**Telepresence service robot for hospital wards**

**Who needs it**
- Hospitals want doctors and relatives to visit patients by video, and small items carried between rooms.
- The robot finds its own way along corridors. The hospital's technicians maintain it from the hospital's budget.

**What it does**
- Shows the caller on a screen whose centre stays 750 to 1,100 mm above the floor. The screen turns from 10° down to 45° up and holds its angle without power.
- Makes speech clear at 3 m in a busy ward.
- Carries 3 kg on a clear surface of at least 200 x 100 mm, and charges a phone laid there.
- Drives at 1 m/s and stops from that speed within 0.5 m on a level floor, loaded or empty. It stops short of stairs.
- Handles 1:12 ramps and 5 mm door strips.

**Limits**
- Footprint at most 500 x 400 mm at any screen angle.
- Turns round within a 700 mm circle, beside a bed.
- Mass at most 15 kg, so one person can lift it.

**Power**
- 8 hours at 25 W average from a 14.4 V supply on board.
- Recharges within 5 hours on the ward's 19 V dock, which has two pads 42 mm apart.

**Safety and hygiene**
- Moving gaps round the screen and its support stay at least 25 mm (ISO 13854, finger) or under 4 mm.
- A cup spilled on the carrying surface must not reach the electronics.
- Indoor use, 10 to 35 °C, wiped daily with disinfectant.

**Repair**
- Battery changed in 10 minutes and a drive wheel in 30, with hand tools.

**Volume and cost**
- 2,000 a year.
- Works cost at most €2,500.

# The design

**What a corridor does to a tall, light robot**

With 3 kg aboard I design for about 16 kg, or 157 N. A 1:12 ramp pulls back with 157 × 0.083 = 13 N, and rolling adds perhaps 3 N. After 50 ms of sensing, 0.45 m of the stopping distance is left, which needs at least 1.1 m/s². The screen stands high over a short base, so pitching forward governs the layout.

**Two driven wheels and a sprung front**

A steered wheel would need a steering motor as well, so two wheels are driven separately and turn the robot on the spot. Their axle lies 45 mm ahead of the widest line. The tail ends 255 mm behind that line, so it sweeps a radius of 300 mm.

I expect the centre of mass 30 mm behind the axle and 318 mm up when empty. Wheels and rear castors alone would lift the tail at 9.81 × 30/318 = 0.93 m/s². Stopping would then take 0.59 m, which is too far. I add two front castors on a sprung arm. Each spring is pressed from 36 to 23 mm and gives about 14 N. Together they put 31 N on the floor 73 mm ahead of the axle, or 2.3 N m. The limit rises to (3.8 + 2.3)/(12.9 × 0.318) = 1.5 m/s², and is nearly the same loaded. On the level the controller brakes at 1.3.

The wheels stay rigid, so drive torque can't jack the body. The arm lets the front castors rise 8.5 mm; the foot of a ramp asks for 73 × 0.083 = 6 mm. An aluminium skid under the nose, 14 mm above the floor, catches a pitch if the castors are blocked.

**Motors inside the wheels**

The ramp needs 16 N × 0.065 m / 2 = 0.52 N m a wheel. A gearmotor inboard of each wheel would do it, but two at about 100 mm fill the 208 mm between the wheel brackets, where the power board belongs. A 50 W outer-rotor motor gives 1 N m rated and 3 N m peak without gears, and fits inside a 130 mm wheel.

The fixed shaft is 7075 aluminium, bored 12 mm for the leads. Two sealed 35 x 47 x 7 bearings stand 32 mm apart, with the tyre's centre between them. Rotor and cover are die-cast A380 with turned seats, which 4,000 wheels a year justify. The tyre is moulded TPU.

**A mast round the scanner**

The scanner must see legs and footrests, so it stands low in the column, behind a window 135 mm wide. That leaves about 31 mm of column on each side. A load-bearing moulded column would be soft there, since ABS has about a thirtieth of aluminium's stiffness. Two extruded 6063 channels, 16 x 40 mm, carry the load instead, and the shells only cover them.

A 20 N push at the screen makes 20 × 0.75 = 15 N m at their feet. Each channel has two M5 screws 28 mm apart, so a screw sees about 270 N. The price is a scanner that sees only about 120° ahead and 120° behind.

**A screen that stays where it is put**

The head weighs about 1.35 kg and pulls with some 1.2 N m. A plain gearmotor would need a brake or constant current. A single-start worm of module 1 has a lead angle of atan(1/12) = 4.8° and holds by friction. The motor's 0.11 N m, through 40:1 at 41%, gives 1.8 N m.

Left to the worm, the head would load the teeth with 1.2/0.020 = 60 N all day. Two tension springs pull 18.5 N each on a 27 mm lever and carry 1.0 N m, which leaves about 10 N on the teeth when upright. The worm is case-hardened 16MnCr5 and the wheel is bronze.

Someone will force the screen by hand. A greased friction clutch slips at 0.1 × 1,180 N × 2 faces × 13 mm = 3.1 N m, before the teeth take more. The shaft runs in two 8 x 16 x 5 flanged bearings.

**Fingers and spilled tea**

The head is set 92 mm ahead of its axis. At 15° down it would clear the tray's rim by about 26 mm, and at a stop 1° beyond by just under 25. So the stops stand 1° past the 10° down and 45° up asked for. The rim lies some 70 mm below the axis, so those 5° give 70 × 0.087 = 6 mm more. The neck needs a slot for the head's stem. A round shroud turns with the head and closes it, and the shroud's keel passes the slot's foot at about 1.3 mm.

Inside the neck the tray has an upstand 3 mm higher than its rim, so a spill runs off outside first.

**Shapes for 2,000 a year**

At this volume and cost, stamping dies for a dozen sheet pieces don't pay. The chassis is 3 mm S355, and the brackets are 5052 aluminium of 2 to 4 mm, laser-cut and mostly bent. Moulds do pay for the shells. Most walls are 2 to 2.5 mm. Skirt, column and upper body each part across the robot into a front and a rear half, with 2° of draft. Skirt, deck, tray and head are PC-ABS for knocks, and the quieter shells are ABS. The screws of tray, column and screen bezel sit under rubber plugs, which leaves less to clean; the neck's four stay in open wells.

**Power, eyes and leads**

A 14.4 V, 15.6 Ah lithium pack holds 225 Wh against 25 × 8 = 200. The charger gives 4 A, so 15.6/4 = 3.9 hours plus the taper.

Three sensors in the nose look 14° down and meet the floor at least 0.46 m ahead of the front castors. Stopping takes 1/(2 × 1.3) + 0.05 = 0.43 m. Six distance sensors and two depth cameras cover the front.

Base and head carry the same bought computer, so the hospital stocks one spare. Five speakers share 20 W in a closed box. Battery power, the CAN bus and the tilt drive's leads use the left channel; Ethernet, USB and the head's supply use the right. The head's leads cross the joint beside the shaft's end, where they bend least.

**Building and repairing it**

The chassis takes castors, sensors, sprung arm, wheels and boards, then the bridge with its mast. The skirt goes on next, and the deck is lowered over the uprights. Tray, tilt unit, speakers, neck and head follow, then the column and upper shells. The battery comes last, from below.

Four screws release the battery holder. For a wheel, eight screws free the skirt; then four bolts are reached through plugs in the wheel's cover, and the leads slip out through a slot in the bracket.

**Check against the brief**

- **Footprint:** met, 450 x 350 mm at any screen angle.
- **Turning circle:** met, 600 mm.
- **Mass:** 12 kg is planned and the pieces add up nearer 13; met on paper, to be weighed.
- **Screen:** met. Its centre moves between 853 and 964 mm, over 10° down to 45° up. Holding without power rests on the worm's friction and is to be tested.
- **Speech:** to be tested.
- **Carrying:** the surface is met, with about 250 x 100 mm clear behind the neck. The 3 kg load and phone charging are to be tested.
- **Speed and stopping:** 1 m/s is 882°/s at the wheel. Stopping is 0.43 m by calculation; this, reaching full speed, the stair sensing and finding the way along corridors are to be tested on real floors.
- **Ramps:** climbing is met on torque. It also needs a friction of about 0.3 under the tyres, since the slope moves weight to the rear castors; that is to be tested. Descending at full speed would miss, because the slope cuts the braking limit to about 0.65 m/s². So ramps are marked on the robot's map, and the controller takes them down at 0.5 m/s and brakes there at 0.5 m/s², which stops it in 0.5²/(2 × 0.5) + 0.5 × 0.05 = 0.28 m. It sets this limit in the motor boards before the ramp, so they keep to it if the controller fails. Descending is met that way by calculation and is to be tested; a ramp left off the map stays a risk. It has no parking brake and creeps down a ramp when dead; each drive wheel needs a brake that grips without power. Together the two must hold 13 N, yet stay under 12.9 × 1.5 = 19 N, or a power failure at speed pitches the empty robot forward.
- **Door strips:** to be tested.
- **Running time:** met with a new pack, 12% spare. A pack that has lost more than a tenth falls short and must be replaced. What the wheel brakes draw to stay open must still be counted within the 25 W.
- **Recharge:** to be tested. The contacts match the dock's 42 mm.
- **Finger gaps:** met where the shroud runs past the foot and sides of the neck's slot, with under 3 mm, and at the tray, with about 26 + 6 = 32 mm at 10° down and 31 at the stop 1° beyond. Missed at the slot's top: as the screen turns fully up, the sleeve round its stem closes to about 15 mm from the slot's rear edge. At 55° up it would be 56 × 0.175 = 10 mm less. The step there is only 3 mm deep and bevelled, so a finger should be pushed out; that is to be tested. The stop 1° beyond takes another 56 × 0.0175 = 1 mm, so slot and shroud must reach at least 25 - 14 = 11 mm further back. That takes them to the top of the neck, where its two shells part, and how the shells join there has to be worked out. Missed at the slot's foot too: its edge lies 33 mm below the axis, and at 10° down the sleeve's underside comes down to 25, which leaves 8 mm, or 7 at the stop. The foot must drop by at least 25 - 7 = 18 mm, with a keel reshaped to fill it; how that clears the tilt support's base, 71 mm below the axis, has to be worked out.
- **Spill:** to be tested.
- **Disinfectant:** to be tested, since ABS and PC-ABS can crack under stress.
- **Room temperature:** 10 to 35 °C isn't shown. Charging stops once the pack reads 45 °C, so how far pack, motors and boards warm up in a 35 °C room has to be worked out, then measured.
- **Repair times:** to be tested.
- **Cost:** not costed; parts, moulds and assembly must be priced against the €2,500 before release. Sheet pieces without dies, one computer type and a brushed tilt motor serve it.

Some weak spots remain. A forward push of about 20 N at the head topples the robot, and so does one of about 127 × 0.12 / 0.9 = 17 N from the side. If its castors are stopped dead at full speed with a load, I estimate only about 7% of speed in hand before it goes over. Wheels and skid must move out to fill the 500 x 400 mm allowed, with ballast low in the base from what the 15 kg leaves. The skid must also sit higher, since 200 mm ahead of the axle the foot of a ramp asks for 200 × 0.083 = 17 mm. Wheels 25 mm further out raise the sideways push only to about 147 × 0.145 / 0.9 = 24 N, so whether that is enough stays open; tipping, braking and ramps then have to be worked out again and tested. The scanner is blind to both sides, where the tail swings out in a turn; distance sensors on each side must span the 60° it misses there.

**Not yet steady enough for a ward**

None of these changes is in the model that follows. The base, wheel brakes, slot and side sensors hold up its release, as do the tests and the costing.

design.py (build123d, millimetres) builds the pieces and their assembly, and ends with product, the parts list, where each made piece names the folder of its shop programs. Its other words: bodies: what moves as one, the first standing still; joins: how the copies of a body hold; joints: a tree, each at 0 in the pose drawn; flexible: thin and springy; stops: copies that meet at the end of a range; couples: gears, screws, belts and cables; rolls: how it runs on the floor; springs: their two ends; order: each copy with the way it comes from, and how far; show: about six seconds of the product at work; along: threaded on before the wire is fixed; carries: the load of its use; yearly: how many are made in a year; spec: the ratings, loads, sizes and flows of such a product; drives: what moves each axis; tools: tool points with their payload; harnesses: wires and cables with their ends, holds and runs, cut to length. Part 1 of 5:

FILE: design.py
"""Telepresence service robot: two hub-motor wheels, four castors, a column with a lidar window, a tray and a tilting screen. It faces +y."""
import math
from collections import namedtuple
from functools import cache

from build123d import *


# ---------------------------------------------------------------- sizes: skin
WALL = 2.5  # moulded shells
THIN_WALL = 2.0  # tray and neck
CORNER_R, THIN_CORNER_R, RIB_ROOT_R = WALL / 2, THIN_WALL / 2, 0.6  # inside corners of mouldings
DRAFT = 2.0  # at the parting of half shells
SHUT_OFF = 3.0  # the lean of an edge along which the halves of a mould shut on each other
SEAM = 0.2
OVERRUN = 3  # a half body reaches this far past its parting
LAP, LAP_INSET, LAP_PLAY = 2.5, 1.35, 0.15  # a rear half's lip lies in a rebate of the front half
SKIRT_LAP, COLUMN_LAP, UPPER_LAP = (50, 132), (210, 568), (580, 760)  # from and to
SIDES = (-1, 1)

# A row is a level outline: its height, half width, the y of its widest line, its depths behind and ahead of that line,
# how full each end is (2 an ellipse, 6 nearly square), how far the rear is drawn out into an egg, how far it lifts 100 mm along and 100 mm across,
# and how far it falls 100 mm ahead.
Row = namedtuple("Row", "z half mid rear front n_rear n_front egg rise sag droop", defaults=(0, 0, 0, 0))

BASE_HALF, TAIL, NOSE = 175, 255, 195
SKIRT_TOP, SKIRT_TOP_TAIL, SKIRT_TOP_NOSE, SEAM_PAST = 140, 133, 124.5, 15  # the seam's heights amidships, and SEAM_PAST beyond tail and nose
EGG = ((1, 0), (1, 0.12), (0.66, 0.74), (0.3, 1), (0, 1))
SKIRT = (
    Row(15.5, 148, 0, 231, 170, 2.5, 2.7, 0.15, 7),
    Row(17.5, 159, 0, 241, 180, 2.5, 2.7, 0.15, 7),
    Row(22, 168, 0, 248.5, 188, 2.5, 2.7, 0.15, 6.5),
    Row(33, 173, 0, 253, 193, 2.5, 2.7, 0.15, 5.5),
    Row(55, 174.5, 0, TAIL, NOSE, 2.5, 2.7, 0.2, 3),
    Row(80, BASE_HALF, 0, TAIL, NOSE, 2.5, 2.7, 0.33, 1),
    Row(112, 173.5, 0, 254, 191.5, 2.5, 2.7, 0.54, -0.5),
    Row(140, 170, 0, 252, 185, 2.5, 2.7, 0.83, -1.5),
    Row(154, 167.5, 0, 250.5, 181.5, 2.5, 2.7, 0.98, -1.5),
)
COLUMN_Y, SILL = 20, 164
DECK = (
    Row(112, 173.5, 0, 254, 191, 2.5, 2.65, 0.6),
    Row(137, 170, 0, 252, 187, 2.5, 2.6, 0.87, -1.5, 0, 3.5),
    Row(143, 168.5, 0, 251, 184, 2.5, 2.5, 0.92, -1.5, 3, 4.7),
    Row(147.5, 165, 0, 247, 178, 2.5, 2.4, 0.93, -1.5, 3.2, 5),
    Row(149.5, 156, 1, 233, 164, 2.5, 2.3, 0.9, -1.5, 3.3, 5),
    Row(153, 134, 9, 157, 114, 2.8, 2.6, 0.6, -1.5, 3.2, 4.7),
    Row(158, 119, 17, 85, 70, 3.4, 3.4, 0.2, -1.5, 1.9, 3),
    Row(SILL, 109.5, COLUMN_Y, 50, 50, 4, 4),
)
DECK_LIP = 5  # reaches into the skirt
COLUMN_TOP = 574  # inside the upper body
COLUMN = tuple(Row(z, half, COLUMN_Y, rear, front, 4, 4) for z, half, rear, front in (  # depths
    (150, 125, 65, 65), (SILL, 109, 49.5, 49.5), (172, 102.5, 43, 43), (184, 99, 39, 39), (205, 98.5, 38, 38), (250, 99.5, 38, 38), (325, 101, 38, 38.5), (380, 102, 38, 39),
    (405, 102.5, 39, 39), (435, 103, 43, 39), (500, 103.5, 54, 39.5), (550, 104, 62.5, 40), (590, 104.5, 69, 40)))
WINDOW_HALF, WINDOW_FOOT, WINDOW_TOP, WINDOW_TOP_FRONT, WINDOW_R, WINDOW_TOP_R = 67.5, 159, 290, 264, 37, 30
LINER_WALL, LINER_PROUD, LINER_FOOT, COLUMN_TOE = 2.5, 1.3, 45.5, 51  # the last two: where liner and shells end on the sill
UPPER_FOOT = 547
UPPER = tuple(Row(z, half, COLUMN_Y, rear, front, n, 4, 0, rise, sag) for z, half, rear, front, n, rise, sag in (  # depths
    (UPPER_FOOT, 50, 18, 14, 4, 0, 0), (UPPER_FOOT, 84, 42, 30, 4, 3, 8), (UPPER_FOOT, 118, 62, 46, 4, 3, 8), (549, 132, 70, 54, 4, 3, 8.5), (558, 139, 75, 58, 4, 2.5, 8.5),
    (580, 140.5, 81, 59, 4, 1, 7), (630, 142, 98, 61, 4, 0, 3), (685, 144, 124, 62, 4.2, 0, 0), (735, 145.5, 154, 63, 4.4, 0, 0), (766, 146.5, 171, 64, 4.5, 0, 0), (792, 147, 177, 65, 4.5, 0, 0)))
SLOT_HALF, SLOT_Z, SLOT_UP, SLOT_DOWN = 87, 755, 2.5, 7  # the lens-shaped vent under the tray
TRAY_HALF, TRAY_REAR, TRAY_FRONT, TRAY_FOOT, TRAY_RIM, TRAY_TOP = 151.5, 180, 72, 767, 785, 782
NECK_Y, TILT_Z, NECK_R, NECK_FOOT_R = 30, 851, 56, 56.6
HEAD_HALF_W, HEAD_HALF_H, HEAD_RISE, HEAD_N = 144.5, 107.5, 39.5, 5.5  # HEAD_RISE: its middle above the tilt axis
HEAD_BACK, HEAD_SEAM, HEAD_FACE = 92, 127, 134  # ahead of the tilt axis, so that the lowered head leaves 25 mm for a finger at the tray
HEAD_CROWN = ((0, 0.2), (2.4, 0.4), (6.2, 0.6), (11.4, 0.8), (16, 0.92), (20, 0.97), (26, 0.993), (33.2, 0.9998), (43, 1.001))  # depth, share of the outline
PORT_X, PORT_Z, PORT_W, PORT_H, BUTTON_Z, BUTTON_D = 20.5, 68.5, 19, 12.5, 79, 4.5  # above the tilt axis
PANEL_HALF, PANEL_FOOT, PANEL_TOP, PANEL_SINK = 34, 57, 83, 3.5  # the panel round the port sinks in toward a ledge
PANEL_SLIT = (0.8, 2.6)  # the vent along that ledge: its height at the ends and in the middle
PEDESTAL_W, PEDESTAL_R, PEDESTAL_TOP, LIDAR_D, LIDAR_TOP_D, LIDAR_SHOULDER, LIDAR_H = 70, 16, 203, 51, 42, 17, 31
BOSS_D, PILOT_D, WELL_D, WELL_BORE, WELL_FLOOR, EAR = 6.4, 2.4, 10, 6.6, 2, 2.5  # screw bosses, screw wells and ears
CLEAR = {2: 2.4, 2.5: 2.9, 3: 3.4, 4: 4.5, 5: 5.5}
WELL_PLAY = 0.4  # more in a well's hole, to set a shell by
CLINCH_HOLE = {3: 4.2, 4: 5.4, 5: 6.4}
PLUG_D, PLUG_HOLE = 9, 8.5  # blanking plugs

# ---------------------------------------------------------------- sizes: drive wheels, measured outward from the bracket
WHEEL_R, WHEEL_FACE, AXLE_Y, TYRE_FROM, TYRE_W = 65, 108, 45, 11, 26
RIM_R, RIM_BORE_R, RIM_END = 58, 53, TYRE_FROM + TYRE_W
ROTOR_HUB, ROTOR_BACK, ROTOR_FLOOR = 0.8, 5.5, 8.5
HUB_BEARING = (35, 47, 7)  # 6807
HUB_BEARING_AT = (2, 34)
STATOR_D, STATOR_BORE, STATOR_FROM, STATOR_STACK, STATOR_SLOTS, ROTOR_POLES = 96, 40, 18, 12, 48, 40
MAGNETS_FROM, MAGNETS_W = 17, 14
SHAFT_L, SHAFT_BORE, SHAFT_THREAD, LEAD_HOLE_D, LEAD_HOLE_AT, LEAD_SLOT = 46, 12, 34, 6.5, 12.8, 3
LOCKNUT_AT, LOCKNUT_D, LOCKNUT_H, LOCKNUT_SLOT = 41, 39, 4.5, (4, 1.5)
COVER_TOP, CAP_CEILING, CAP_TOP, MAGNET_AT = 40, 51, 53.7, 50
MAGNET_D, MAGNET_H = 6, 2.5
BOLT_R, COVER_SCREW_R, READER_GAP = 12, 55.5, 0.3
READER_HALF, READER_ARM, THIN_BOARD, BOARD = 15.5, 4.4, 1.0, 1.6
READER_HOLES = [(s * BOLT_R, 0) for s in SIDES]


def polar(r, degrees):
    return r * math.cos(math.radians(degrees)), r * math.sin(math.radians(degrees))


def both(*points):
    """Each point and its mirror image across the robot."""
    return [(s * p[0], *p[1:]) for p in points for s in SIDES]


def corners(dx, dy, x=0, y=0):
    return [(x + i * dx, y + j * dy) for i in SIDES for j in SIDES]


# ---------------------------------------------------------------- sizes: chassis and what it carries
CHASSIS_UNDER, CHASSIS_TOP, STANDOFF, LONG_STANDOFF = 55, 58, 8, 18
BRACKET_T, BRACKET_R = 4, 5  # the sheet of wheel brackets, castor arm and skid
BRACKET_BACK = WHEEL_FACE - BRACKET_T
CHASSIS_EDGE = ((28, 188.5, 60), (62, 183.5, 60), (90, 174, 40), (118, 156, 6), (118, 132, 3), (135, 132, 4), (135, 116, 4), (114, 116, 4), (114, 108, 4), (BRACKET_BACK, 100, 4),
                *((BRACKET_BACK - depth, AXLE_Y + s * 14, r) for s in (1, -1) for depth, r in ((0, 1), (8, 3))[::s]),
                (BRACKET_BACK, -24, 4), (116, -40, 4), (116, -90, 4), (139, -90, 4), (139, -108, 4), (114, -108, 4), (108, -140, 20), (92, -187, 30), (66, -229, 12), (36, -242, 12))
SKIRT_LUGS = {-1: both((130, -100, 60), (24, -233, 22)), 1: both((127, 124, 60), (78, 169, 8))}  # its screw, and how far it reaches outward
SKIRT_SCREWS = [(x, y) for side in SIDES for x, y, _ in SKIRT_LUGS[side]]
LUG, LUG_IN, LUG_TIP, LUG_SEAT, LUG_EDGE_R = 2.2, 8, 6, 4, 0.8
SKIRT_OPENING = Row(0, 164, 0, 241, 186, 2.5, 3, 0.25)  # its front corners clear the castors at every swivel and swing
GATE_NOTCH_D, GATE_NOTCH_OFF = 10, 2.5  # each skirt is gated on the edge of its lower lip, and the gate is drilled away
GATE_NOTCHES = {-1: (0, GATE_NOTCH_OFF - SKIRT_OPENING.rear), 1: (0, SKIRT_OPENING.front - GATE_NOTCH_OFF)}
BRIDGE_UNDER, BRIDGE_TOP, BRIDGE_HALF, BRIDGE_R, BRIDGE_ARCH = 137, 141, 98, 5, 118
BRIDGE_T, BRIDGE_LEGS, BRIDGE_TOE = BRIDGE_TOP - BRIDGE_UNDER, (-56, 68), 28
LEG_W, LEG_X = 18, (89, 65)  # the rear legs, then the front ones, which stand between the motor boards
BRIDGE_PATH = [point for s, y in zip(SIDES, BRIDGE_LEGS) for point in  # paths run along the middle of the sheet
               ((y, BRIDGE_TOP - BRIDGE_T / 2), (y, CHASSIS_TOP + BRIDGE_T / 2), (y + s * BRIDGE_TOE, CHASSIS_TOP + BRIDGE_T / 2))[::s]]
FOOT_SCREWS = both(*((x, y + s * (BRIDGE_TOE - 9)) for s, x, y in zip(SIDES, LEG_X, BRIDGE_LEGS)))
# The drive wheels are rigid and stand ahead of the centre of mass, so the payload adds to their grip and on the level the robot brakes at 1.3 m/s2 with every wheel on the floor.
BRACKET_HALF, BRACKET_TOP, BRACKET_TOE, BRACKET_FEET, BRACKET_TONGUE = 53, 131, 32, (22, 46), (18, 46)  # feet: from and to, each side of the axle; tongue: half width, foot
BRACKET_PATH = ((WHEEL_FACE - BRACKET_TOE, CHASSIS_TOP + BRACKET_T / 2), (WHEEL_FACE - BRACKET_T / 2, CHASSIS_TOP + BRACKET_T / 2), (WHEEL_FACE - BRACKET_T / 2, BRACKET_TOP))
BRACKET_HOLES = (WHEEL_FACE - 20, sum(BRACKET_FEET) / 2)
BRACKET_SCREWS = corners(*BRACKET_HOLES, 0, AXLE_Y)
# The front castors ride on one sprung arm, which rises 8.5 mm on a sill or ramp and drops 2.5 mm.
FRONT_CASTOR_X, FRONT_CASTOR_Y, BEAM_HALF, BEAM_UNDER, ARM_X, ARM_TIP, ARM_CORNER = 78, 133, 18, 28, 36, 93, 12
ARM_PATH = [(s * x, z + BRACKET_T / 2) for s in SIDES for x, z in ((ARM_X, BEAM_UNDER), (ARM_X, CHASSIS_UNDER), (ARM_TIP, CHASSIS_UNDER))[::s]]
PIVOT_Y, PIVOT_D, PIVOT_HOLE, PIVOT_L, ARM_HALF, SWING_RANGE = -10, 6, 6.5, 16, 7, (-1.15, 3.85)
BLOCK_L, BLOCK_W, BLOCK_H, BLOCK_FOOT, BLOCK_PITCH = 43, 9, 10, 5.5, 33  # pillow block; BLOCK_H: its axis under the chassis
ARM_INSIDE, PIVOT_X, PIVOT_Z = ARM_X - BRACKET_T / 2, ARM_X + (BRACKET_T + BLOCK_W) / 2 + 0.2, CHASSIS_UNDER - BLOCK_H
PIVOT_SCREWS = corners(PIVOT_X, BLOCK_PITCH / 2, 0, PIVOT_Y)
SPRING_POSTS, SPRING_SEAT, ARM_BUFFER = both((15, FRONT_CASTOR_Y)), BEAM_UNDER + BRACKET_T, (13, 13)
POST_D, POST_L, POST_HEAD, POST_THREAD, POST_HOLE = 8, 30, (13, 5.5), (6, 11), 6.1  # shoulder screw ISO 7379
SPRING_WIRE, SPRING_D, SPRING_COILS, SPRING_FREE = 1.2, 17, 5, 36  # 14 N each as fitted, 11 to 24 N over the travel
# If a threshold stops the front castors, the body pitches on to this skid and falls back.
SKID_X, SKID_REAR, SKID_FRONT, SKID_TOE, SKID_FOOT = 43, 157, 181, 194, 14
SKID_PATH = [(s * SKID_X, z) for s in SIDES for z in (CHASSIS_UNDER - BRACKET_T / 2, SKID_FOOT)[::s]]
SKID_SCREWS = both((25.5, (SKID_REAR + SKID_FRONT) / 2))
MOTOR_BOARD, MOTOR_BOARD_Z, MOTOR_BOARD_HOLES = (104, 50), 106, (47.5, 20)
POWER_BOARD, POWER_BOARD_Y, POWER_BOARD_HOLES = (120, 88), 19, (56, 40)
COMPUTER, COMPUTER_HOLES, NAVIGATOR_Y = (100, 72), (46, 32), -174
USB_PINS, LINK_PINS, SOUND_PINS = ("+5V", "USB_N", "USB_P", "GND"), ("ETH_TX_P", "ETH_TX_N", "GND", "ETH_RX_P", "ETH_RX_N", "GND"), ("I2S_FRAME", "I2S_DATA", "I2S_CLOCK")
COMPUTER_SOCKETS = {  # place, edge, plug and pins; base and head carry the same board, and each leaves some of them free
    "system": (-33, 1, "JST GH 10", ("UART_TX", "UART_RX", "+12V", "+12V", "GND", "GND", *SOUND_PINS, "GND")),
    "ethernet": (-16.5, 1, "JST GH 6", LINK_PINS),
    "display": (-1, 1, "FFC 20", ("GND", "D0_N", "D0_P", "GND", "CLK_N", "CLK_P", "GND", "D1_N", "D1_P", "GND", "TOUCH_SDA", "TOUCH_SCL", "TOUCH_INT", "RESET", "BACKLIGHT", "GND", "GND", "+5V", "+5V", "+5V")),
    "usb 1": (13, 1, "JST GH 4", USB_PINS),
    "microphones": (25, 1, "JST GH 5", ("+3V3", "GND", "MIC_CLOCK", "MIC_DATA1", "MIC_DATA2")),
    "usb 2": (37, 1, "JST GH 4", USB_PINS),
    "usb 3": (28, -1, "JST GH 4", USB_PINS),
    "serial": (-33, -1, "JST SH 5", ("+5V", "GND", "SERIAL_RX", "SERIAL_TX", "PWM"))}
AERIAL_SOCKETS = ((-20, -31), (8, -31))
BATTERY, BATTERY_Y, BATTERY_FOOT, BATTERY_SOCKET_X = (152, 72, 58), -80, 15, -45
HOLDER_HALF, HOLDER_FOOT_HALF, HOLDER_SCREWS = 114, 104, both((92, -131), (76, -29))
STRAP_T, STRAP_W, STRAP_SCREW_Y, PAD_T = 2, 24, 52, 3
STRAP_PATH = ((-58, 1), (-41, 1), (-41, 18), (41, 18), (41, 1), (58, 1))
CASTORS = both((68, -165), (FRONT_CASTOR_X, FRONT_CASTOR_Y))  # the rear pair, then the front pair
CASTOR_R, CASTOR_TRAIL, CASTOR_STEM, CASTOR_COLLAR, CASTOR_PLAY = 20, 15, 8, 49, 0.4
GUIDE_TOP, GUIDE_D, GUIDE_NECK, GUIDE_BORE, GUIDE_FLATS, GUIDE_THREAD = 78, 14, 12.5, 8.1, 22, (2, 13)
CASTOR_GROOVE = GUIDE_TOP + CASTOR_PLAY
CARRIER_Y, CARRIER_HALF, CARRIER_DEPTH, CARRIER_FOOT, CARRIER_SCREW_X = 68, 32, 26, 22, 40
CONTACT_X, CONTACT_W, CONTACT_T, CONTACT_SCREW_Y, CONTACT_LEAD_Y = 21, 9, 0.5, CARRIER_Y + 5, CARRIER_Y - 6
CONTACT_PATH = [(CARRIER_Y + y, z) for y, z in ((13.5, 29), (13.5, 21.75), (-16, 21.75), (-46, 9), (-55, 14))]
DOCK_LEAD_HOLE = (0, CARRIER_Y + 5)
RANGERS = [(s * x, y, -s * yaw) for s in SIDES for x, y, yaw in ((16, 183.5, 2), (57, 179, 12), (104, 160, 33))[::s]]  # x, y, heading; each stands square behind a port of its own
SENSOR_H, SENSOR_EAR, SENSOR_SCREW, RANGER_NOSE, RANGER_EYE = 12, 3, 9.5, 7.5, 7
RANGER_PORT, DROP_PORT = (7, 3.5, 3), (6.5, 6.5, 5)  # half width, half height, corner
# The front drop sensors see the floor 0.47 to 0.5 m ahead of the castors. With 50 ms of sensing the robot stops from 1 m/s in 0.45 m or less, loaded or empty, at a friction of 0.2 or more.
# The rear pair looks straight down, which serves for backing at 0.3 m/s.
DROP_BRACKETS, REAR_DROP_SENSORS = [(-107, 130, 0), (0, 168, 0), (107, 130, 0)], [(-54, -223, 90), (54, -223, -90)]
DROP_DIP, DROP_ALONG, DROP_T, DROP_R, DROP_HALF, DROP_SCREWS = 14, 52, 3, 4, 10, both((5, -15))
DROP_PATH = [(y, z + DROP_T / 2) for y, z in ((-22, 0), (0, 0), polar(DROP_ALONG + 8, 90 - DROP_DIP))]
PEDESTAL_SCREWS = both((44, COLUMN_Y))
DECK_SCREWS = corners(80, 33, 0, COLUMN_Y)

# ---------------------------------------------------------------- sizes: column and upper body
UPRIGHT_IN, UPRIGHT_OUT, UPRIGHT_HALF, UPRIGHT_WEB, UPRIGHT_FLANGE, UPRIGHT_TOP = 74, 90, 20, 2, 3.5, 771
UPRIGHT_PORT, UPRIGHT_SCREW_X, CABLE_WAY_X = (85, 14), 77.5, 80
UPRIGHT_SCREWS = corners(*UPRIGHT_PORT, 0, COLUMN_Y)
UPRIGHT_REAR, UPRIGHT_FRONT = COLUMN_Y - UPRIGHT_HALF, COLUMN_Y + UPRIGHT_HALF
CAMERA_BRACKET_Z, COLUMN_PLATE_Z, COLUMN_SCREW_Z, UPPER_SCREW_Z, MOUNT_Z = (412, 430), (484, 544), 565, (582, 745), (596, 722)
UPRIGHT_HOLES_Z = (*CAMERA_BRACKET_Z, *COLUMN_PLATE_Z, COLUMN_SCREW_Z, *UPPER_SCREW_Z, *MOUNT_Z)
TONGUE_X, TONGUE_REACH, TONGUE_DEPTH = 83, 26, 4
COLUMN_TIES, TIE_BORE = both((62, UPRIGHT_REAR, 315), (62, UPRIGHT_REAR, 455)), 7.3  # screws from the column's front half into its rear half
COLUMN_PLATE_PATH = ((UPRIGHT_REAR - 1, 476), (UPRIGHT_REAR - 1, 582), (-49, 582), (-49, 601))
AMPLIFIER, AMPLIFIER_Z, AMPLIFIER_HOLES = (124, 76), 518, (58, 34)
FLOOR_CAMERA_DIP, FLOOR_CAMERA_BEND, FLOOR_CAMERA_ALONG, FLOOR_WINDOW = 30, 398, 24, (43, 337, 375)
HOOD_FACE, HOOD_WALL, HOOD_FLARE = 55, 1.5, (22, 35)  # flare: degrees across, and up and down
DEPTH_CAMERA, DEPTH_CAMERA_NOSE, DEPTH_CAMERA_SCREW_X = (70, 18, 22), (33, 6, 2.5), 22  # nose: half width, half height, length
BOX_Z, BOX_HALF, BOX_HALF_H, BOX_WELL_HALF, BOX_REAR, BOX_SHOULDER, BOX_RIM = 659, 108, 55, 67, -50, 42, 60
SPEAKERS = {"Subwoofer": (74, 44, [(0, BOX_Z)], corners(33, 33)), "Midrange": (36, 15, both((78, 636)), [(-17, -17), (17, 17)]), "Tweeter": (20, 10, both((78, 688)), both((16, 0)))}  # cut-out, depth, places, screws
SPEAKER_FLANGE, SPEAKER_TAB, BAFFLE_LAP, BAFFLE_LEADS, BAFFLE_LEAD_D = 2.5, 3, 6, [*both((49, 614)), (16, 613.5)], 4.5
GRILLE, GRILLE_PEGS, GRILLE_PITCH = (124, 574, 757), both((114, 600), (114, 732)), 6
GRILLE_PEG_D, RUBBER_D, CUP_BORE, CUP_H, PLUG_H = 3.3, 7, 3, 7, 2.5  # rubber cups and plugs are squeezed into wells
UPPER_BOSSES = [(x, -50, z) for x, z in both((40, 593))] + [(x, -118, z) for x, z in both((50, 733))]
TRAY_BRACKET_TOP, TRAY_BRACKET_HALF = 774, 116
TRAY_BRACKET_PATH = ((62, 772.5), (-116.5, 772.5), (-116.5, 726))
TRAY_RIBS = both((46, -62, 0.5, 46), (76, -24, 0.5, 76)) + [(0, -107.5, 46, 0.5), (0, -33, 76, 0.5)]  # x, y, half sizes
TRAY_RIB_GAP = 50  # the rib inside the rim is broken at the neck
TRAY_SCREWS, COIL_Y, NECK_LEAD_HOLES = both((105, -92), (105, 50)), -72, both((39, 4))
UPSTAND_R, UPSTAND_WALL, UPSTAND_TOP = 52.6, 1.5, TRAY_RIM + 3  # inside the neck; a spill runs over the rim before it reaches the hole

# ---------------------------------------------------------------- sizes: tilt drive and head, measured from the tilt axis
TILT_RANGE, STOP_MARGIN = (-10, 45), 1
MODULE, WHEEL_TEETH, WHEEL_W, WORM_PITCH_D, WORM_L, BACKLASH = 1, 40, 10, 12, 18, 0.2
WORM_Y, LEAD_ANGLE = -(MODULE * WHEEL_TEETH + WORM_PITCH_D) / 2, math.degrees(math.atan(MODULE / WORM_PITCH_D))
NECK_BEARING, BEARING_FLANGE, CLIP_T = (8, 16, 5), 1.1, 0.7  # F688
BEARING_PRESS = 0.02
NECK_SEAT_D = NECK_BEARING[1] - BEARING_PRESS / 2
JOURNAL_D, GROOVE_D, GROOVE_W = 7.99, 6, 0.8
CHEEK_IN, CHEEK_OUT, CHEEK_FRONT, CHEEK_TOP, SUPPORT_REAR, SUPPORT_MITRE = 27, 33, 14, 13, -40, 15
CHEEK_FACE, CHEEK_FACE_FOOT = 32, -10  # milled for the bearings' flanges
SUPPORT_FOOT = TRAY_BRACKET_TOP - TILT_Z
SUPPORT_BASE = SUPPORT_FOOT + 6
SUPPORT_SCREWS, MOTOR_SCREWS, COUNTERSINK = both((23, -23), (23, 6)), both((8.5, WORM_Y)), 6.72  # ISO 10642 M3
WORM_BRACKET_SCREWS, WORM_BRACKET_PINS, PIN_D, PIN_L = corners(14.5, 7, 0, WORM_Y), both((14.5, WORM_Y)), 3, 10
WORM_BRACKET_HALF, WORM_BRACKET_FOOT, WORM_LUG_IN, WORM_LUG_OUT, WORM_LUG_FRONT, SPINE = 18, 8, 18, 24, -15.5, (-44, -35.5)
OLDHAM_D, OLDHAM_L, OLDHAM_BORE_DEPTH, OLDHAM_FOOT, MOTOR_SHAFT, SHAFT_FLAT = 13, 16, 5.5, SUPPORT_BASE + 1, (4, 12.5), 0.5
OLDHAM_SCREWS = (2.8, OLDHAM_L - 2.8)
WORM_TOP, WORM_FOOT, WORM_END_D, WORM_END_L = 28, OLDHAM_FOOT + OLDHAM_L - OLDHAM_BORE_DEPTH, 6, 7
TILT_SHAFT_HALF, MAGNET_SINK, HUB_SCREW_X, SHAFT_WAIST = 36.5, 1, -13, (7.4, 4)  # the waist takes the hub's set screw
HUB_TO, HUB_D, HUB_COLLAR, HUB_FLATS, CLUTCH_D = 16.5, 12, 14, 10.4, 36
# The clutch runs in the worm's grease. Its spring is pressed 0.95 mm, to the flat of its curve: 1180 N, and 3.1 N m at a friction of 0.1
PRESSURE_AT, PRESSURE_T, DISC_SPRING, DISC_SPRING_H = WHEEL_W / 2 + 1, 2, (12.3, 34, 1), 1.3
PRONG_IN, PRONG_OUT, PRONG_END, STEM_HALF_W, STEM_HALF_H = 17, 26, -19, 7, 12
PINCH_SCREW, JAW_HALF, JAW_R = (-(PRONG_IN + PRONG_OUT) / 2, -9.5), HUB_FLATS / 2 + 0.01, 2
STEM_SCREWS, STEM_PINS, PIN_SLIP_D = [(s * 3, s * 7) for s in SIDES], [(-s * 3.5, s * 8.5) for s in SIDES], 3.1
# Two springs pull on the fork's tail and carry the head's weight to within 0.2 N m at every tilt, so the worm only moves it.
# They reach down to a hanger under the tray bracket: 0.45 N/mm and 10 to 21 N each, with a safety of over 1.35 in the hooks for millions of strokes.
BALANCE_X, BALANCE_WIRE, BALANCE_D, BALANCE_COILS, BALANCE_TENSION = 22.5, 1.0, 7.5, 81, 6  # BALANCE_TENSION: newtons, wound in
BALANCE_FREE = (BALANCE_COILS + 1) * BALANCE_WIRE + 2 * (BALANCE_D - 2 * BALANCE_WIRE)
ANCHOR_D, ANCHOR_EYE, ANCHOR_THREAD, TAIL_ANCHOR_Z = 4.5, 6.5, 4, 8.6  # ANCHOR_EYE: its height over the face
TAIL_ANCHORS = both((BALANCE_X, TAIL_ANCHOR_Z))
MOTOR_WAY, SPRING_WAY = (17.7, 14), (28.5, -49.5, -34.5)  # in the tray bracket: half sizes round the motor; half width, rear and front round the springs
SPRING_NOTCH = (17.5, -33, 6)  # in the support's rear corners: inner side, front, radius
HANGER_T, HANGER_HALF, HANGER_FRONT, HANGER_LEG, HANGER_TOP = 2, 29, 12, -35.5, UPRIGHT_TOP - TILT_Z
HOOK_Y, HOOK_Z, HOOK_HOLE, HOOK_LAND = -50, -110, 3, 2  # each hook bears under the land between a toe's hole and its tip
HANGER_PATH = ((HANGER_FRONT, HANGER_TOP - HANGER_T / 2), (HANGER_LEG, HANGER_TOP - HANGER_T / 2), (HANGER_LEG, HOOK_Z + HANGER_T / 2), (HOOK_Y - HOOK_LAND / 2, HOOK_Z + HANGER_T / 2))
BALANCE_ENDS = Vector(0, HOOK_Y, HOOK_Z), Vector(0, PRONG_END - ANCHOR_EYE, TAIL_ANCHOR_Z)
BALANCE_WAY = BALANCE_ENDS[1] - BALANCE_ENDS[0]
STOP_PIN_D, BUFFER_D = 6, 10
STOP_ANGLE = sum(TILT_RANGE) / 2 - 90
STOP_R = (STEM_HALF_H + BUFFER_D / 2) / math.cos(math.radians((TILT_RANGE[1] - TILT_RANGE[0]) / 2 + STOP_MARGIN))
TILT_READER, TILT_READER_HOLES, TILT_READER_GAP = (-16.5, 12.5, -33, 6), [(-12, -14), (8, -28.5)], 8
NECK_GAP = 0.6  # over the tray; it takes the gates' stubs
NECK_FOOT, NECK_SCREWS, NECK_CHEEK_SCREWS, NECK_SLOT = TRAY_TOP + NECK_GAP - TILT_Z, both((45, -48)), both((30, -50)), (19, 14.5, -32)  # slot: half width, rear end, foot
SHROUD_R, SHROUD_WALL, SHROUD_HALF, SHROUD_FROM, SLEEVE_HALF_W, SLEEVE_HALF_H = 52.8, 1.8, 23, 1.5, 18, 14.5
SHROUD_SCREW, SLOT_BEVEL = (-11, 2), 1.2
KEEL_R, KEEL_HALF = 62, 17.9  # the shroud's keel fills the slot's foot at every tilt, and leaves no edge that a finger can get behind
FRAME_BACK, FRAME_FRONT, FRAME, FRAME_SCREWS = HEAD_BACK + 16, HEAD_BACK + 19, (-91, 93, -22, 124), both((50, -14), (50, 99))
HEAD_COMPUTER, SENSOR_BAR_Z, HEAD_CAMERA_X, MICROPHONE_X = (-50, 42), 115, -52, 52
GAP_PAD = (40, 60)
COLOUR_CAMERA_SCREW_X, PORT_SCREW_X, PORT_SOCKET_Z = 7, 12, 73
MICROPHONE_BOARD, MICROPHONE_HOLE_X, MICROPHONES = (74, 14), 33, (-23, -11, 11, 23)
SCREEN_Z, GLASS, PANEL, BEZEL_SCREWS = 26, (256, 157, 1.1), (229, 149, 4.5), corners(133.5, 45, 0, 26)
TIE_MOUNT, TIE_MOUNT_H, TIE_HEIGHTS = 12.5, 3.2, (190, 265, 340, 465, 575, 640, 705)
AERIALS, DISPLAY_SOCKET = ((-130, 5), (-130, 47)), (70, HEAD_COMPUTER[1] + COMPUTER_SOCKETS["display"][0])


# ---------------------------------------------------------------- sculpted bodies
def tan(degrees):
    return math.tan(math.radians(degrees))


def middle(poles):
    """The middle of the curve with these five poles."""
    return (poles[0] + poles[4] + (poles[1] + poles[3]) * 4 + poles[2] * 6) / 16


def quarter(row, side, lean, past):
    """Five poles of a row's right rear (-1) or right front (1) quarter, from its widest line to its end."""
    depth, n, egg, rise = (row.front, row.n_front, 0, row.rise - row.droop) if side > 0 else (row.rear, row.n_rear, row.egg, row.rise)
    corner = 2 ** (-1 / n)
    handle = 2.1 * corner - 1.07
    shoulder = (16 * corner - 5 - 4 * handle) / 6
    shares = [(u + (eu - u) * egg, r + (er - r) * egg) for (u, r), (eu, er) in zip(((1, 0), (1, handle), (shoulder, shoulder), (handle, 1), (0, 1)), EGG)]
    squares = (1, 1, (16 * middle([u for u, _ in shares]) ** 2 - 5) / 6, 0, 0)
    along = [r * (depth + past) - past for _, r in shares]
    return [Vector(u * (row.half - lean * d), row.mid + side * d, row.z + rise * d / 100 + row.sag * q * (row.half / 100) ** 2) for (u, _), d, q in zip(shares, along, squares)]


def slopes(net, spans):
    """How each pole runs on from row to row, so that the skin never overshoots a row."""
    rates = [[(q - p) / h for p, q in zip(a, b)] for a, b, h in zip(net, net[1:], spans)]
    between = [[Vector(*(2 * u * v / (u + v) if u * v > 1e-12 else 0 for u, v in zip(p, q))) for p, q in zip(a, b)] for a, b in zip(rates, rates[1:])]
    return [rates[0], *between, rates[-1]]


def inward(poles, climb, inset):
    """The poles of a quarter, moved square to the skin."""
    across = (Vector(0, (poles[1] - poles[0]).Y), poles[4] - poles[0] + (poles[3] - poles[1]) * 2, poles[4] - poles[3])
    first, mid, last = (t.cross(c).normalized() * inset for t, c in zip(across, (climb[0], middle(climb), climb[4])))
    first = Vector(first.X, 0, first.Z)
    moves = [first, first + Vector(0, last.Y * (poles[1] - poles[0]).Y / (poles[4] - poles[0]).Y), Vector(), last + Vector(first.X * poles[3].X / poles[0].X, 0), last]
    moves[2] = (mid - middle(moves)) * (16 / 6)
    return [p + m for p, m in zip(poles, moves)]


def bands(rows, inset, side, lean, past):
    """The pole grids of a quarter's skin, one between each two rows."""
    spans = [math.hypot(b.z - a.z, (b.half - a.half) / 2 + (b.rear - a.rear + b.front - a.front) / 4) for a, b in zip(rows, rows[1:])]
    net = [quarter(row, side, lean, past) for row in rows]
    if inset:
        net = [inward(poles, climb, -side * inset) for poles, climb in zip(net, slopes(net, spans))]
        for k in (0, -1):  # the end rows stay flat
            net[k] = [Vector(p.X, p.Y, net[k][0].Z + rows[k].rise * abs(p.Y - net[k][0].Y) / 100) for p in net[k]]
    climb = slopes(net, spans)
    return [[net[k], [p + c * (h / 3) for p, c in zip(net[k], climb[k])], [p - c * (h / 3) for p, c in zip(net[k + 1], climb[k + 1])], net[k + 1]] for k, h in enumerate(spans)]


@cache
def body(rows, inset=0.0, side=0):
    """A smooth solid through the rows, inset from their skin: whole, or its rear or front half with draft from the parting."""
    grids = bands(rows, inset, side, tan(DRAFT), OVERRUN) if side else bands(rows, inset, -1, 0, 0) + bands(rows, inset, 1, 0, 0)
    grids += [[[Vector(-p.X, p.Y, p.Z) for p in line] for line in grid] for grid in grids]
    each = len(rows) - 1
    rims = [[grid[0] for grid in grids[::each]], [grid[3] for grid in grids[each - 1::each]]]
    flats = [[Edge.make_bezier(*poles) for poles in rim] for rim in rims]
    if side:
        chords = [Edge.make_line(rim[0][0], rim[1][0]) for rim in rims]
        flats = [flats[0] + chords[:1], flats[1] + chords[1:], chords + [Edge.make_bezier(*(line[0] for line in grid)) for grid in grids]]
    return Solid(Shell([*map(Face.make_bezier_surface, grids), *(Face(Wire(edges)) for edges in flats)]))


def half_plan(row, side, grow=0.0):
    """The sketch of a row's rear or front half."""
    right = quarter(row._replace(half=row.half + grow, rear=row.rear + grow, front=row.front + grow), side, tan(DRAFT), 2 * OVERRUN)
    left = [Vector(-p.X, p.Y, p.Z) for p in right]
    return Face(Wire([Edge.make_bezier(*right), Edge.make_bezier(*left), Edge.make_line(left[0], right[0])]))


# ---------------------------------------------------------------- sketches and small features
X, Y, Z = Vector(1, 0, 0), Vector(0, 1, 0), Vector(0, 0, 1)
CUT, KEEP = Mode.SUBTRACT, Mode.INTERSECT


def spot(u, v, across, at):
    """A point of a sketch that lies across an axis: (y, z) across X, (x, z) across Y, (x, y) across Z."""
    return Vector(at, u, v) if across.X else Vector(u, at, v) if across.Y else Vector(u, v, at)


def sketch(points, across=Z, at=0.0):
    """A closed outline; a third number rounds that corner."""
    runs = []
    for k, point in enumerate(points):
        before, here, after = (spot(*p[:2], across, at) for p in (points[k - 1], point, points[(k + 1) % len(points)]))
        if len(point) > 2 and point[2]:
            a, b = (before - here).normalized(), (after - here).normalized()
            half = math.acos(a.dot(b)) / 2
            runs.append((here + a * (point[2] / math.tan(half)), here + (a + b).normalized() * (point[2] / math.sin(half) - point[2]), here + b * (point[2] / math.tan(half))))
        else:
            runs.append((here,))
    edges = []
    for k, run in enumerate(runs):
        edges += [Edge.make_line(runs[k - 1][-1], run[0]), *([Edge.make_three_point_arc(*run)] if len(run) > 1 else [])]
    return Face(Wire(edges))


def rect(u0, u1, v0, v1, r=0.0, grow=0.0):
    r = r and r + grow
    return [(u0 - grow, v0 - grow, r), (u1 + grow, v0 - grow, r), (u1 + grow, v1 + grow, r), (u0 - grow, v1 + grow, r)]


def about(u, v, half_u, half_v, r=0.0, grow=0.0):
    return rect(u - half_u, u + half_u, v - half_v, v + half_v, r, grow)


def mirrored(points):
    """An outline from its right half."""
    return [*points, *((-p[0], *p[1:]) for p in reversed(points))]


def circles(points, d, across=Z, at=0.0):
    return [Face(Wire.make_circle(d / 2, Plane(spot(u, v, across, at), z_dir=across))) for u, v in points]


def section(points):
    """A half section (radius, height) to revolve about Z."""
    return sketch(points, Y)


def folded(path, t, r):
    """The outline of a sheet of thickness t, bent with the inner radius r along the path."""
    ways = [(Vector(b) - Vector(a)).normalized() for a, b in zip(path, path[1:])]
    faces = {1: [], -1: []}
    for point, a, b in zip(path, [ways[0], *ways], [*ways, ways[-1]]):
        left, turn = Z.cross(a + b) * (t / 2 / (1 + a.dot(b))), a.cross(b).Z
        for s, face in faces.items():
            face.append((point[0] + s * left.X, point[1] + s * left.Y, 0 if abs(turn) < 1e-9 else r if s * turn > 0 else r + t))
    return faces[1] + faces[-1][::-1]


def drafted(outline, across, start, end, degrees):
    """The two sketches of a drafted block; outline(grow) gives its points."""
    return [sketch(outline(0), across, start), sketch(outline(abs(end - start) * tan(degrees)), across, end)]


def peg(start, way, length, d, degrees=0.6):
    """A round boss or hole that widens (or, at a negative angle, narrows) along its way."""
    return Solid.make_cone(d / 2, d / 2 + length * tan(degrees), length, Plane(Vector(start), z_dir=way))


def well_hollows(seats, way, length, size=3, bore=WELL_BORE):
    """The room for the head and the shank of a screw that is sunk in a well."""
    return [peg(Vector(p) + way * WELL_FLOOR, way, length, bore) for p in seats] + [Solid.make_cylinder((CLEAR[size] + WELL_PLAY) / 2, WELL_FLOOR + 1, Plane(Vector(p) - way, z_dir=way)) for p in seats]


def level(shape, axis, at):
    """The edges that lie in the plane across the axis at that place."""
    return shape.edges().filter_by(lambda edge: all(abs((edge @ share).dot(axis) - at) < 1e-3 for share in (0, 0.5, 1)))


def seams(shape, chosen):
    """The edges along which the chosen faces meet the others."""
    ours, others = ({edge for face in shape.faces() if chosen(face) == side for edge in face.edges()} for side in (True, False))
    return shape.edges().filter_by(lambda edge: edge in ours and edge in others)


def seat(point, normal=Z, x_dir=None):
    return Plane(Vector(point), x_dir or (Y if abs(Vector(normal).X) > 0.9 else X), Vector(normal)).location


# ---------------------------------------------------------------- base shells
def seam_side(low, gap):
    """The side view of all that lies between the seam of skirt and deck and the height low."""
    rear, front = -TAIL - SEAM_PAST, NOSE + SEAM_PAST
    return sketch([(rear, low), (front, low), (front, SKIRT_TOP_NOSE + gap), (0, SKIRT_TOP + gap), (rear, SKIRT_TOP_TAIL + gap)], X, -200)


def half_space(side, mid, foot, top):
    """Sketches that bound a half shell: from its parting outward, between two heights."""
    return [sketch(rect(-200, 200, foot, top), Y, mid + side * far) for far in (SEAM / 2, 300)]


def lap(rows, side, heights, drop=0.0):
    """The core of a rear half's lip, or of the front half's rebate, which may come in higher by drop."""
    mid, play = rows[0].mid, LAP_PLAY * (side > 0)
    with BuildPart() as block:
        add(body(rows, LAP_INSET - play, 1))
        loft(drafted(lambda g: rect(-200, 200, heights[0] - drop, heights[1], 0, g + 3 * play), Y, mid + LAP + 2 * play, mid - SEAM / 2, DRAFT), ruled=True, mode=KEEP)
    return block.part


LAP_MODE = {-1: Mode.ADD, 1: CUT}


def on_chassis(stations):
    return [Pos(x, y, CHASSIS_TOP) * Rot(0, 0, heading) for x, y, heading in stations]


DROP_VIEW = Vector(0, *polar(1, -DROP_DIP))
DROP_SEAT = seat(Vector(0, *polar(DROP_ALONG, 90 - DROP_DIP)) + (Z - DROP_VIEW) * (DROP_T / 2), -DROP_VIEW)  # on the back of its bracket


def sensor_ports():
    """The middle and the size of each opening that a distance or drop sensor looks through."""
    rays = [Plane(place * DROP_SEAT) for place in on_chassis(DROP_BRACKETS)]
    return ([((place * Pos(0, RANGER_NOSE + 2.5, RANGER_EYE)).position, RANGER_PORT) for place in on_chassis(RANGERS)]
            + [(max((hit for hit, _ in body(SKIRT, 0, 1).find_intersection_points(Axis(ray.origin, ray.z_dir))), key=Y.dot), DROP_PORT) for ray in rays])


def skirt_moulding(side):
    with BuildPart() as room:
        add(body(SKIRT, WALL, side))
        for x, y, reach in SKIRT_LUGS[side]:  # lugs under the chassis
            inner, outer = x - math.copysign(LUG_IN, x), x + math.copysign(reach, x)
            stations = [(far, (far - LUG_SEAT) * tan(0.6)) for far in (-LUG_TIP, 130)]  # along, draft
            loft([sketch(rect(min(inner, outer) - g, max(inner, outer) + g, CHASSIS_UNDER - LUG - g, CHASSIS_UNDER + g, LUG_EDGE_R), Y, y + side * far) for far, g in stations], ruled=True, mode=CUT)
            extrude(sketch([(x - 1.9, y - side * 8), (x - 1.7, y + side * 2, 1.6), (x + 1.7, y + side * 2, 1.6), (x + 1.9, y - side * 8)], Z, CHASSIS_UNDER - LUG - 1), LUG + 2, dir=Z)
        fillet(seams(room, lambda face: face.geom_type == GeomType.BEZIER).filter_by(lambda edge: abs(edge.center().Z - CHASSIS_UNDER) < 2 * LUG), CORNER_R)
    with BuildPart() as piece:
        add(body(SKIRT, 0, side))
        loft(half_space(side, 0, 0, 200), mode=KEEP)
        extrude(seam_side(0, 0), 400, dir=X, mode=KEEP)
        add(lap(SKIRT, side, SKIRT_LAP), mode=LAP_MODE[side])
        add(room.part, mode=CUT)
        extrude(half_plan(SKIRT_OPENING, side), 46, dir=Z, mode=CUT)
        if side > 0:  # the distance and drop sensors look out here
            extrude([sketch(about(p.X, p.Z, *size), Y, p.Y - 10) for p, size in sensor_ports()], 20, dir=Y, mode=CUT)
    return piece.part


def skirt(side):
    with BuildPart() as piece:
        add(skirt_moulding(side))
        extrude(circles([GATE_NOTCHES[side]], GATE_NOTCH_D), CHASSIS_UNDER - 10, mode=CUT)
    return piece.part


def make_rear_skirt():
    return skirt(-1)


def make_front_skirt():
    return skirt(1)


def window_sketch(window, grow, y, r=4):
    half, foot, top = window
    return sketch(rect(-half, half, foot, top, r, grow), Y, y)


def pane(rows, side, window):
    """A pane that is bonded behind an opening of a shell"""
    with BuildPart() as piece:
        add(body(rows, WALL + 0.08, side))
        extrude(window_sketch(window, 3, rows[0].mid + side * 10), 300, dir=Y * side, mode=KEEP)
        add(body(rows, WALL + 1.6, side), mode=CUT)
    return piece.part


def make_deck():
    seats = [(x, y, BRIDGE_TOP) for x, y in DECK_SCREWS]
    rim = SKIRT[-2]
    tabs = [(0, WALL + 6.5 - rim.rear, 0.7, 6, SKIRT_TOP_TAIL), (0, rim.front - WALL - 3.8, 0.7, 6, SKIRT_TOP_NOSE)] + [(x, y, 4, 0.7, SKIRT_TOP) for x, y in both((rim.half - WALL - 5.5, -8), (rim.half - WALL - 4.8, 8))]
    with BuildPart() as ribs:  # they reach into the skirt and set its edge
        for x, y, half_x, half_y, z in tabs:
            loft(drafted(lambda g: about(x, y, half_x, half_y, 0, g), Z, z - DECK_LIP, SILL, 0.6), ruled=True)
        add(body(DECK, WALL / 2), mode=KEEP)
    with BuildPart() as room:
        add(body(DECK, WALL))
        add([peg(p, Z, 30, WELL_D) for p in seats], mode=CUT)
    with BuildPart() as piece:
        add(body(DECK))
        extrude(seam_side(200, SEAM), 400, dir=X, mode=KEEP)
        add(room.part, mode=CUT)
        add(ribs.part)
        add(well_hollows(seats, Z, 30), mode=CUT)
        extrude(sketch(about(0, COLUMN_Y, PEDESTAL_W / 2, PEDESTAL_W / 2, PEDESTAL_R, 1.2), Z, SILL - 6), 10, dir=Z, mode=CUT)
        extrude([sketch(about(s * (UPRIGHT_IN + UPRIGHT_OUT) / 2, COLUMN_Y, 9.5, UPRIGHT_HALF + 1, 1.5), Z, SILL - 6) for s in SIDES], 10, dir=Z, mode=CUT)
        extrude([sketch(about(s * TONGUE_X, COLUMN_Y, 1.3, TONGUE_REACH), Z, SILL - 6) for s in SIDES], 10, dir=Z, mode=CUT)
    return piece.part


def pedestal_outline(inset):
    return lambda g: about(0, 0, PEDESTAL_W / 2, PEDESTAL_W / 2, PEDESTAL_R, g - inset)


LIDAR_SCREWS = [polar(19, a) for a in (90, 210, 330)]

def make_lidar_pedestal():
    top, ears = PEDESTAL_TOP - BRIDGE_TOP, [(x, 0) for x, _ in PEDESTAL_SCREWS]
    with BuildPart() as room:
        loft(drafted(pedestal_outline(WALL), Z, top - WALL, -1, 1), ruled=True)
        fillet(level(room, Z, top - WALL), CORNER_R)
    with BuildPart() as piece:
        loft(drafted(pedestal_outline(0), Z, top, 0, 1), ruled=True)
        fillet(piece.edges().group_by(Axis.Z)[-1], 2)
        loft(drafted(lambda g: about(0, 0, ears[1][0] + 5, 7, 4, g), Z, EAR, 0, 2), ruled=True)
        fillet(level(piece, Z, EAR).sort_by(lambda edge: abs(edge.center().X))[:2], CORNER_R)
        add(room.part, mode=CUT)
        extrude(circles(ears + LIDAR_SCREWS, CLEAR[3]) + circles([(0, 0)], 16), top, mode=CUT)
    return piece.part


def holder_sketches(inset):
    foot = BATTERY_FOOT - WALL + inset
    return [sketch(about(0, BATTERY_Y, HOLDER_FOOT_HALF, BATTERY[1] / 2 + 3, 18, -inset), Z, foot), sketch(about(0, BATTERY_Y, HOLDER_HALF, BATTERY[1] / 2 + 7, 26, -inset), Z, CHASSIS_UNDER)]


def make_battery_holder():
    with BuildPart() as room:
        loft(holder_sketches(WALL), ruled=True)
        fillet(level(room, Z, BATTERY_FOOT), CORNER_R)
        for x, y in corners(BATTERY[0] / 2 + 20.6, 16, 0, BATTERY_Y):  # ribs against the pack's ends
            loft(drafted(lambda g: about(x, y, 20, 0.6, 0, g), Z, BATTERY_FOOT + 20, BATTERY_FOOT - 1, 0.6), ruled=True, mode=CUT)
            fillet(room.edges(Select.NEW).filter_by(lambda edge: abs(edge.center().Y - y) > 0.1), RIB_ROOT_R)
    with BuildPart() as piece:
        loft(holder_sketches(0), ruled=True)
        fillet(level(piece, Z, BATTERY_FOOT - WALL), CORNER_R + WALL)
        for x, y in HOLDER_SCREWS:
            loft(drafted(lambda g: about(x, y - math.copysign(6, y - BATTERY_Y), 7, 12, 5, g), Z, CHASSIS_UNDER - EAR, CHASSIS_UNDER, 2), ruled=True)
        fillet(level(seams(piece, lambda face: face.center().Z > CHASSIS_UNDER - 2 * EAR), Z, CHASSIS_UNDER - EAR), CORNER_R)
        add(room.part, mode=CUT)
        extrude(circles(HOLDER_SCREWS, CLEAR[4], Z, CHASSIS_UNDER - EAR), EAR, mode=CUT)
    return piece.part


def carrier_sketches(inset):
    return drafted(lambda g: about(0, CARRIER_Y, CARRIER_HALF, CARRIER_DEPTH / 2, 5, g - inset), Z, CARRIER_FOOT + inset, CHASSIS_UNDER, 1)


def make_contact_carrier():
    screws = both((CONTACT_X, CONTACT_SCREW_Y))
    with BuildPart() as piece:
        loft(carrier_sketches(0), ruled=True)
        loft(drafted(lambda g: about(0, CARRIER_Y, CARRIER_SCREW_X + 5, 6, 4, g), Z, CHASSIS_UNDER - EAR, CHASSIS_UNDER, 2), ruled=True)
        loft(carrier_sketches(THIN_WALL), ruled=True, mode=CUT)
        add([peg((x, y, CARRIER_FOOT + 10), -Z, 9, BOSS_D) for x, y in screws])
        add([peg((x, y, CARRIER_FOOT), Z, 10, PILOT_D - 0.2) for x, y in screws], mode=CUT)
        extrude(circles(both((CONTACT_X, CONTACT_LEAD_Y)), 6, Z, CARRIER_FOOT), THIN_WALL, mode=CUT)
        extrude(circles(both((CARRIER_SCREW_X, CARRIER_Y)), CLEAR[3], Z, CHASSIS_UNDER - EAR), EAR, mode=CUT)
    return piece.part


GUIDE_L = GUIDE_TOP - CHASSIS_UNDER
GUIDE_STEPS = [(GUIDE_NECK / 2 - 0.5, GUIDE_L), (GUIDE_NECK / 2, GUIDE_L - 0.5), (GUIDE_NECK / 2, GUIDE_THREAD[1] + 0.75), (GUIDE_D / 2, GUIDE_THREAD[1]), (GUIDE_D / 2, 0)]


def make_castor_guide():
    """A nut clamps the plate against its hexagon, so a blow on the castor passes through metal only."""
    foot = CASTOR_COLLAR - CHASSIS_UNDER
    with BuildPart() as piece:
        with BuildSketch():
            RegularPolygon(GUIDE_FLATS / 2, 6, major_radius=False)
        extrude(amount=foot)
        revolve(section([(0, 0), (0, GUIDE_L), *GUIDE_STEPS]), Axis.Z)
        extrude(circles([(0, 0)], GUIDE_BORE, Z, foot), GUIDE_L - foot, mode=CUT)
    return piece.part


# ---------------------------------------------------------------- column and upper body
def funnel(grow):
    """The two ends of the lidar window: its ceiling falls and its sides close in toward the front."""
    depth, ends = COLUMN[5].front, []
    for y in (-60, 60):
        share = (y + depth) / (2 * depth)
        sides = -WINDOW_HALF + 1.4 * share, WINDOW_HALF - 1.4 * share, WINDOW_FOOT + 1.4 * share, WINDOW_TOP + (WINDOW_TOP_FRONT - WINDOW_TOP) * share
        ends.append(sketch(rect(*sides, WINDOW_R, grow)[:2] + rect(*sides, WINDOW_TOP_R, grow)[2:], Y, COLUMN_Y + y))
    return ends


def column_seats(side):
    return both((UPRIGHT_SCREW_X, COLUMN_Y + side * UPRIGHT_HALF, COLUMN_SCREW_Z))


def tongue_soles(side, low, high):
    """The ends of the strips that widen from each tongue toward the wall, from low to high about the sill."""
    face = COLUMN_Y + side * (UPRIGHT_HALF + 0.1)
    return [drafted(lambda g: rect(s * TONGUE_X - 0.8, s * TONGUE_X + 0.8, SILL + low, SILL + high, 0, g), Y, face, face + side * 50, SHUT_OFF) for s in SIDES]


def column(side):
    face = COLUMN_Y + side * (UPRIGHT_HALF + 0.1)
    with BuildPart() as room:
        add(body(COLUMN, WALL, side))
        add([peg(p, Y * side, 60, WELL_D) for p in column_seats(side)] + [peg(p, -Y, 40, BOSS_D) for p in COLUMN_TIES if side < 0], mode=CUT)
        for x, z, half in both((TONGUE_X, SILL + 8, 12), (TONGUE_X, 325, 15), (TONGUE_X, 457, 12)):  # ribs that bear on the uprights
            loft(drafted(lambda g: about(x, z, 0.8, half, 0, g), Y, face, face + side * 50, 0.6), ruled=True, mode=CUT)
        for ends in tongue_soles(side, -0.5, 0.5):  # the lowest ribs stand on the deck with these
            loft(ends, ruled=True, mode=CUT)
    with BuildPart() as piece:
        add(body(COLUMN, 0, side))
        loft(half_space(side, COLUMN_Y, SILL, COLUMN_TOP), mode=KEEP)
        add(lap(COLUMN, side, COLUMN_LAP, (TONGUE_DEPTH + 1) * (side > 0)), mode=LAP_MODE[side])
        add(room.part, mode=CUT)
        for s in SIDES:  # tongues that drop into the deck's slots
            loft(drafted(lambda g: about(s * TONGUE_X, SILL, 0.8, TONGUE_DEPTH, 0, g), Y, face, COLUMN_Y + side * (TONGUE_REACH - 0.2), 0.6), ruled=True)
        loft(funnel(0), ruled=True, mode=CUT)
        loft(drafted(lambda g: about(0, SILL, COLUMN_TOE, 8, 0, g), Y, COLUMN_Y + side * 60, COLUMN_Y, 1), ruled=True, mode=CUT)
        add(well_hollows(column_seats(side), Y * side, 60), mode=CUT)
        if side > 0:  # the floor camera's opening, and the wells that reach across to the rear half
            extrude(window_sketch(FLOOR_WINDOW, 0, UPRIGHT_FRONT), 40, dir=Y, mode=CUT)
            add([peg(p, Y, 70, WELL_D) & body(COLUMN, WALL / 2) for p in COLUMN_TIES])
            add(well_hollows(COLUMN_TIES, Y, 70, bore=TIE_BORE), mode=CUT)
        else:
            add([peg(p, -Y, 30, PILOT_D, -0.5) & body(COLUMN, WALL + 0.5, side) for p in COLUMN_TIES], mode=CUT)
    return piece.part


def make_rear_column_shell():
    return column(-1)


def make_front_column_shell():
    return column(1)


def liner_gap():
    return drafted(lambda g: about(0, SILL, LINER_FOOT, 20, 0, g), Y, COLUMN_Y + 60, COLUMN_Y - 60, SHUT_OFF)


def liner_ribs():
    """They centre the liner between the uprights"""
    return drafted(lambda g: about(0, WINDOW_FOOT + 56, UPRIGHT_IN - 0.9, 0.5, 0, g), Y, UPRIGHT_FRONT, COLUMN_Y - 60, 0.6)


def make_window_liner():
    with BuildPart() as piece:
        loft(funnel(LINER_WALL - LINER_PROUD), ruled=True)
        loft(liner_ribs(), ruled=True)
        loft(funnel(-LINER_PROUD), ruled=True, mode=CUT)
        loft(liner_gap(), ruled=True, mode=CUT)
        extrude(sketch(about(0, COLUMN_Y, 80, 70), Z, SILL), 10, dir=-Z, mode=CUT)
        add(body(COLUMN, WALL + 0.4), mode=KEEP)
    return piece.part


COLLAR = Row(UPPER_FOOT - 10, 105, COLUMN_Y, 64, 40.8, 4, 4)  # the column passes through the upper body's floor
UPPER_SEATS = [(x, UPRIGHT_FRONT, z) for z in UPPER_SCREW_Z for x, in both((UPRIGHT_SCREW_X,))]
CUP_SEATS = [(x, BOX_RIM, z) for x, z in GRILLE_PEGS]


def upper(side, bosses):
    with BuildPart() as room:
        add(body(UPPER, WALL, side))
        add(bosses, mode=CUT)
    with BuildPart() as piece:
        add(body(UPPER, 0, side))
        loft(half_space(side, COLUMN_Y, UPPER_FOOT - 10, TRAY_FOOT - SEAM), mode=KEEP)
        add(lap(UPPER, side, UPPER_LAP), mode=LAP_MODE[side])
        add(room.part, mode=CUT)
        extrude(half_plan(COLLAR, side), 30, dir=Z, mode=CUT)
    return piece.part


def make_rear_upper_shell():
    with BuildPart() as piece:
        add(upper(-1, [peg(p, -Y, 25, BOSS_D) for p in UPPER_BOSSES]))
        add([peg(p, -Y, 10, PILOT_D, -0.6) for p in UPPER_BOSSES], mode=CUT)
        with BuildSketch(Plane.XZ.offset(125)):
            with BuildLine():
                ThreePointArc((-SLOT_HALF, SLOT_Z + 0.6), (0, SLOT_Z + SLOT_UP), (SLOT_HALF, SLOT_Z + 0.6))
                Line((SLOT_HALF, SLOT_Z + 0.6), (SLOT_HALF, SLOT_Z - 0.6))
                ThreePointArc((SLOT_HALF, SLOT_Z - 0.6), (0, SLOT_Z - SLOT_DOWN), (-SLOT_HALF, SLOT_Z - 0.6))
                Line((-SLOT_HALF, SLOT_Z - 0.6), (-SLOT_HALF, SLOT_Z + 0.6))
            make_face()
        extrude(amount=40, mode=CUT)
    return piece.part


def make_vent_mesh():
    with BuildPart() as piece:
        add(pane(UPPER, -1, (SLOT_HALF, SLOT_Z - SLOT_DOWN - 1, SLOT_Z + SLOT_UP + 2)))
        extrude([sketch(about(k * 5, SLOT_Z - 1.5, 0.75, 2.5), Y, -120) for k in range(-10, 11)], 40, dir=-Y, mode=CUT)
    return piece.part


def make_front_upper_shell():
    with BuildPart() as piece:
        add(upper(1, [peg(p, Y, 60, WELL_D) for p in UPPER_SEATS + CUP_SEATS]))
        add(well_hollows(UPPER_SEATS + CUP_SEATS, Y, 60), mode=CUT)
        for d, _, where, _ in SPEAKERS.values():
            extrude(circles(where, d + 4, Y, BOX_RIM), 40, mode=CUT)
    return piece.part
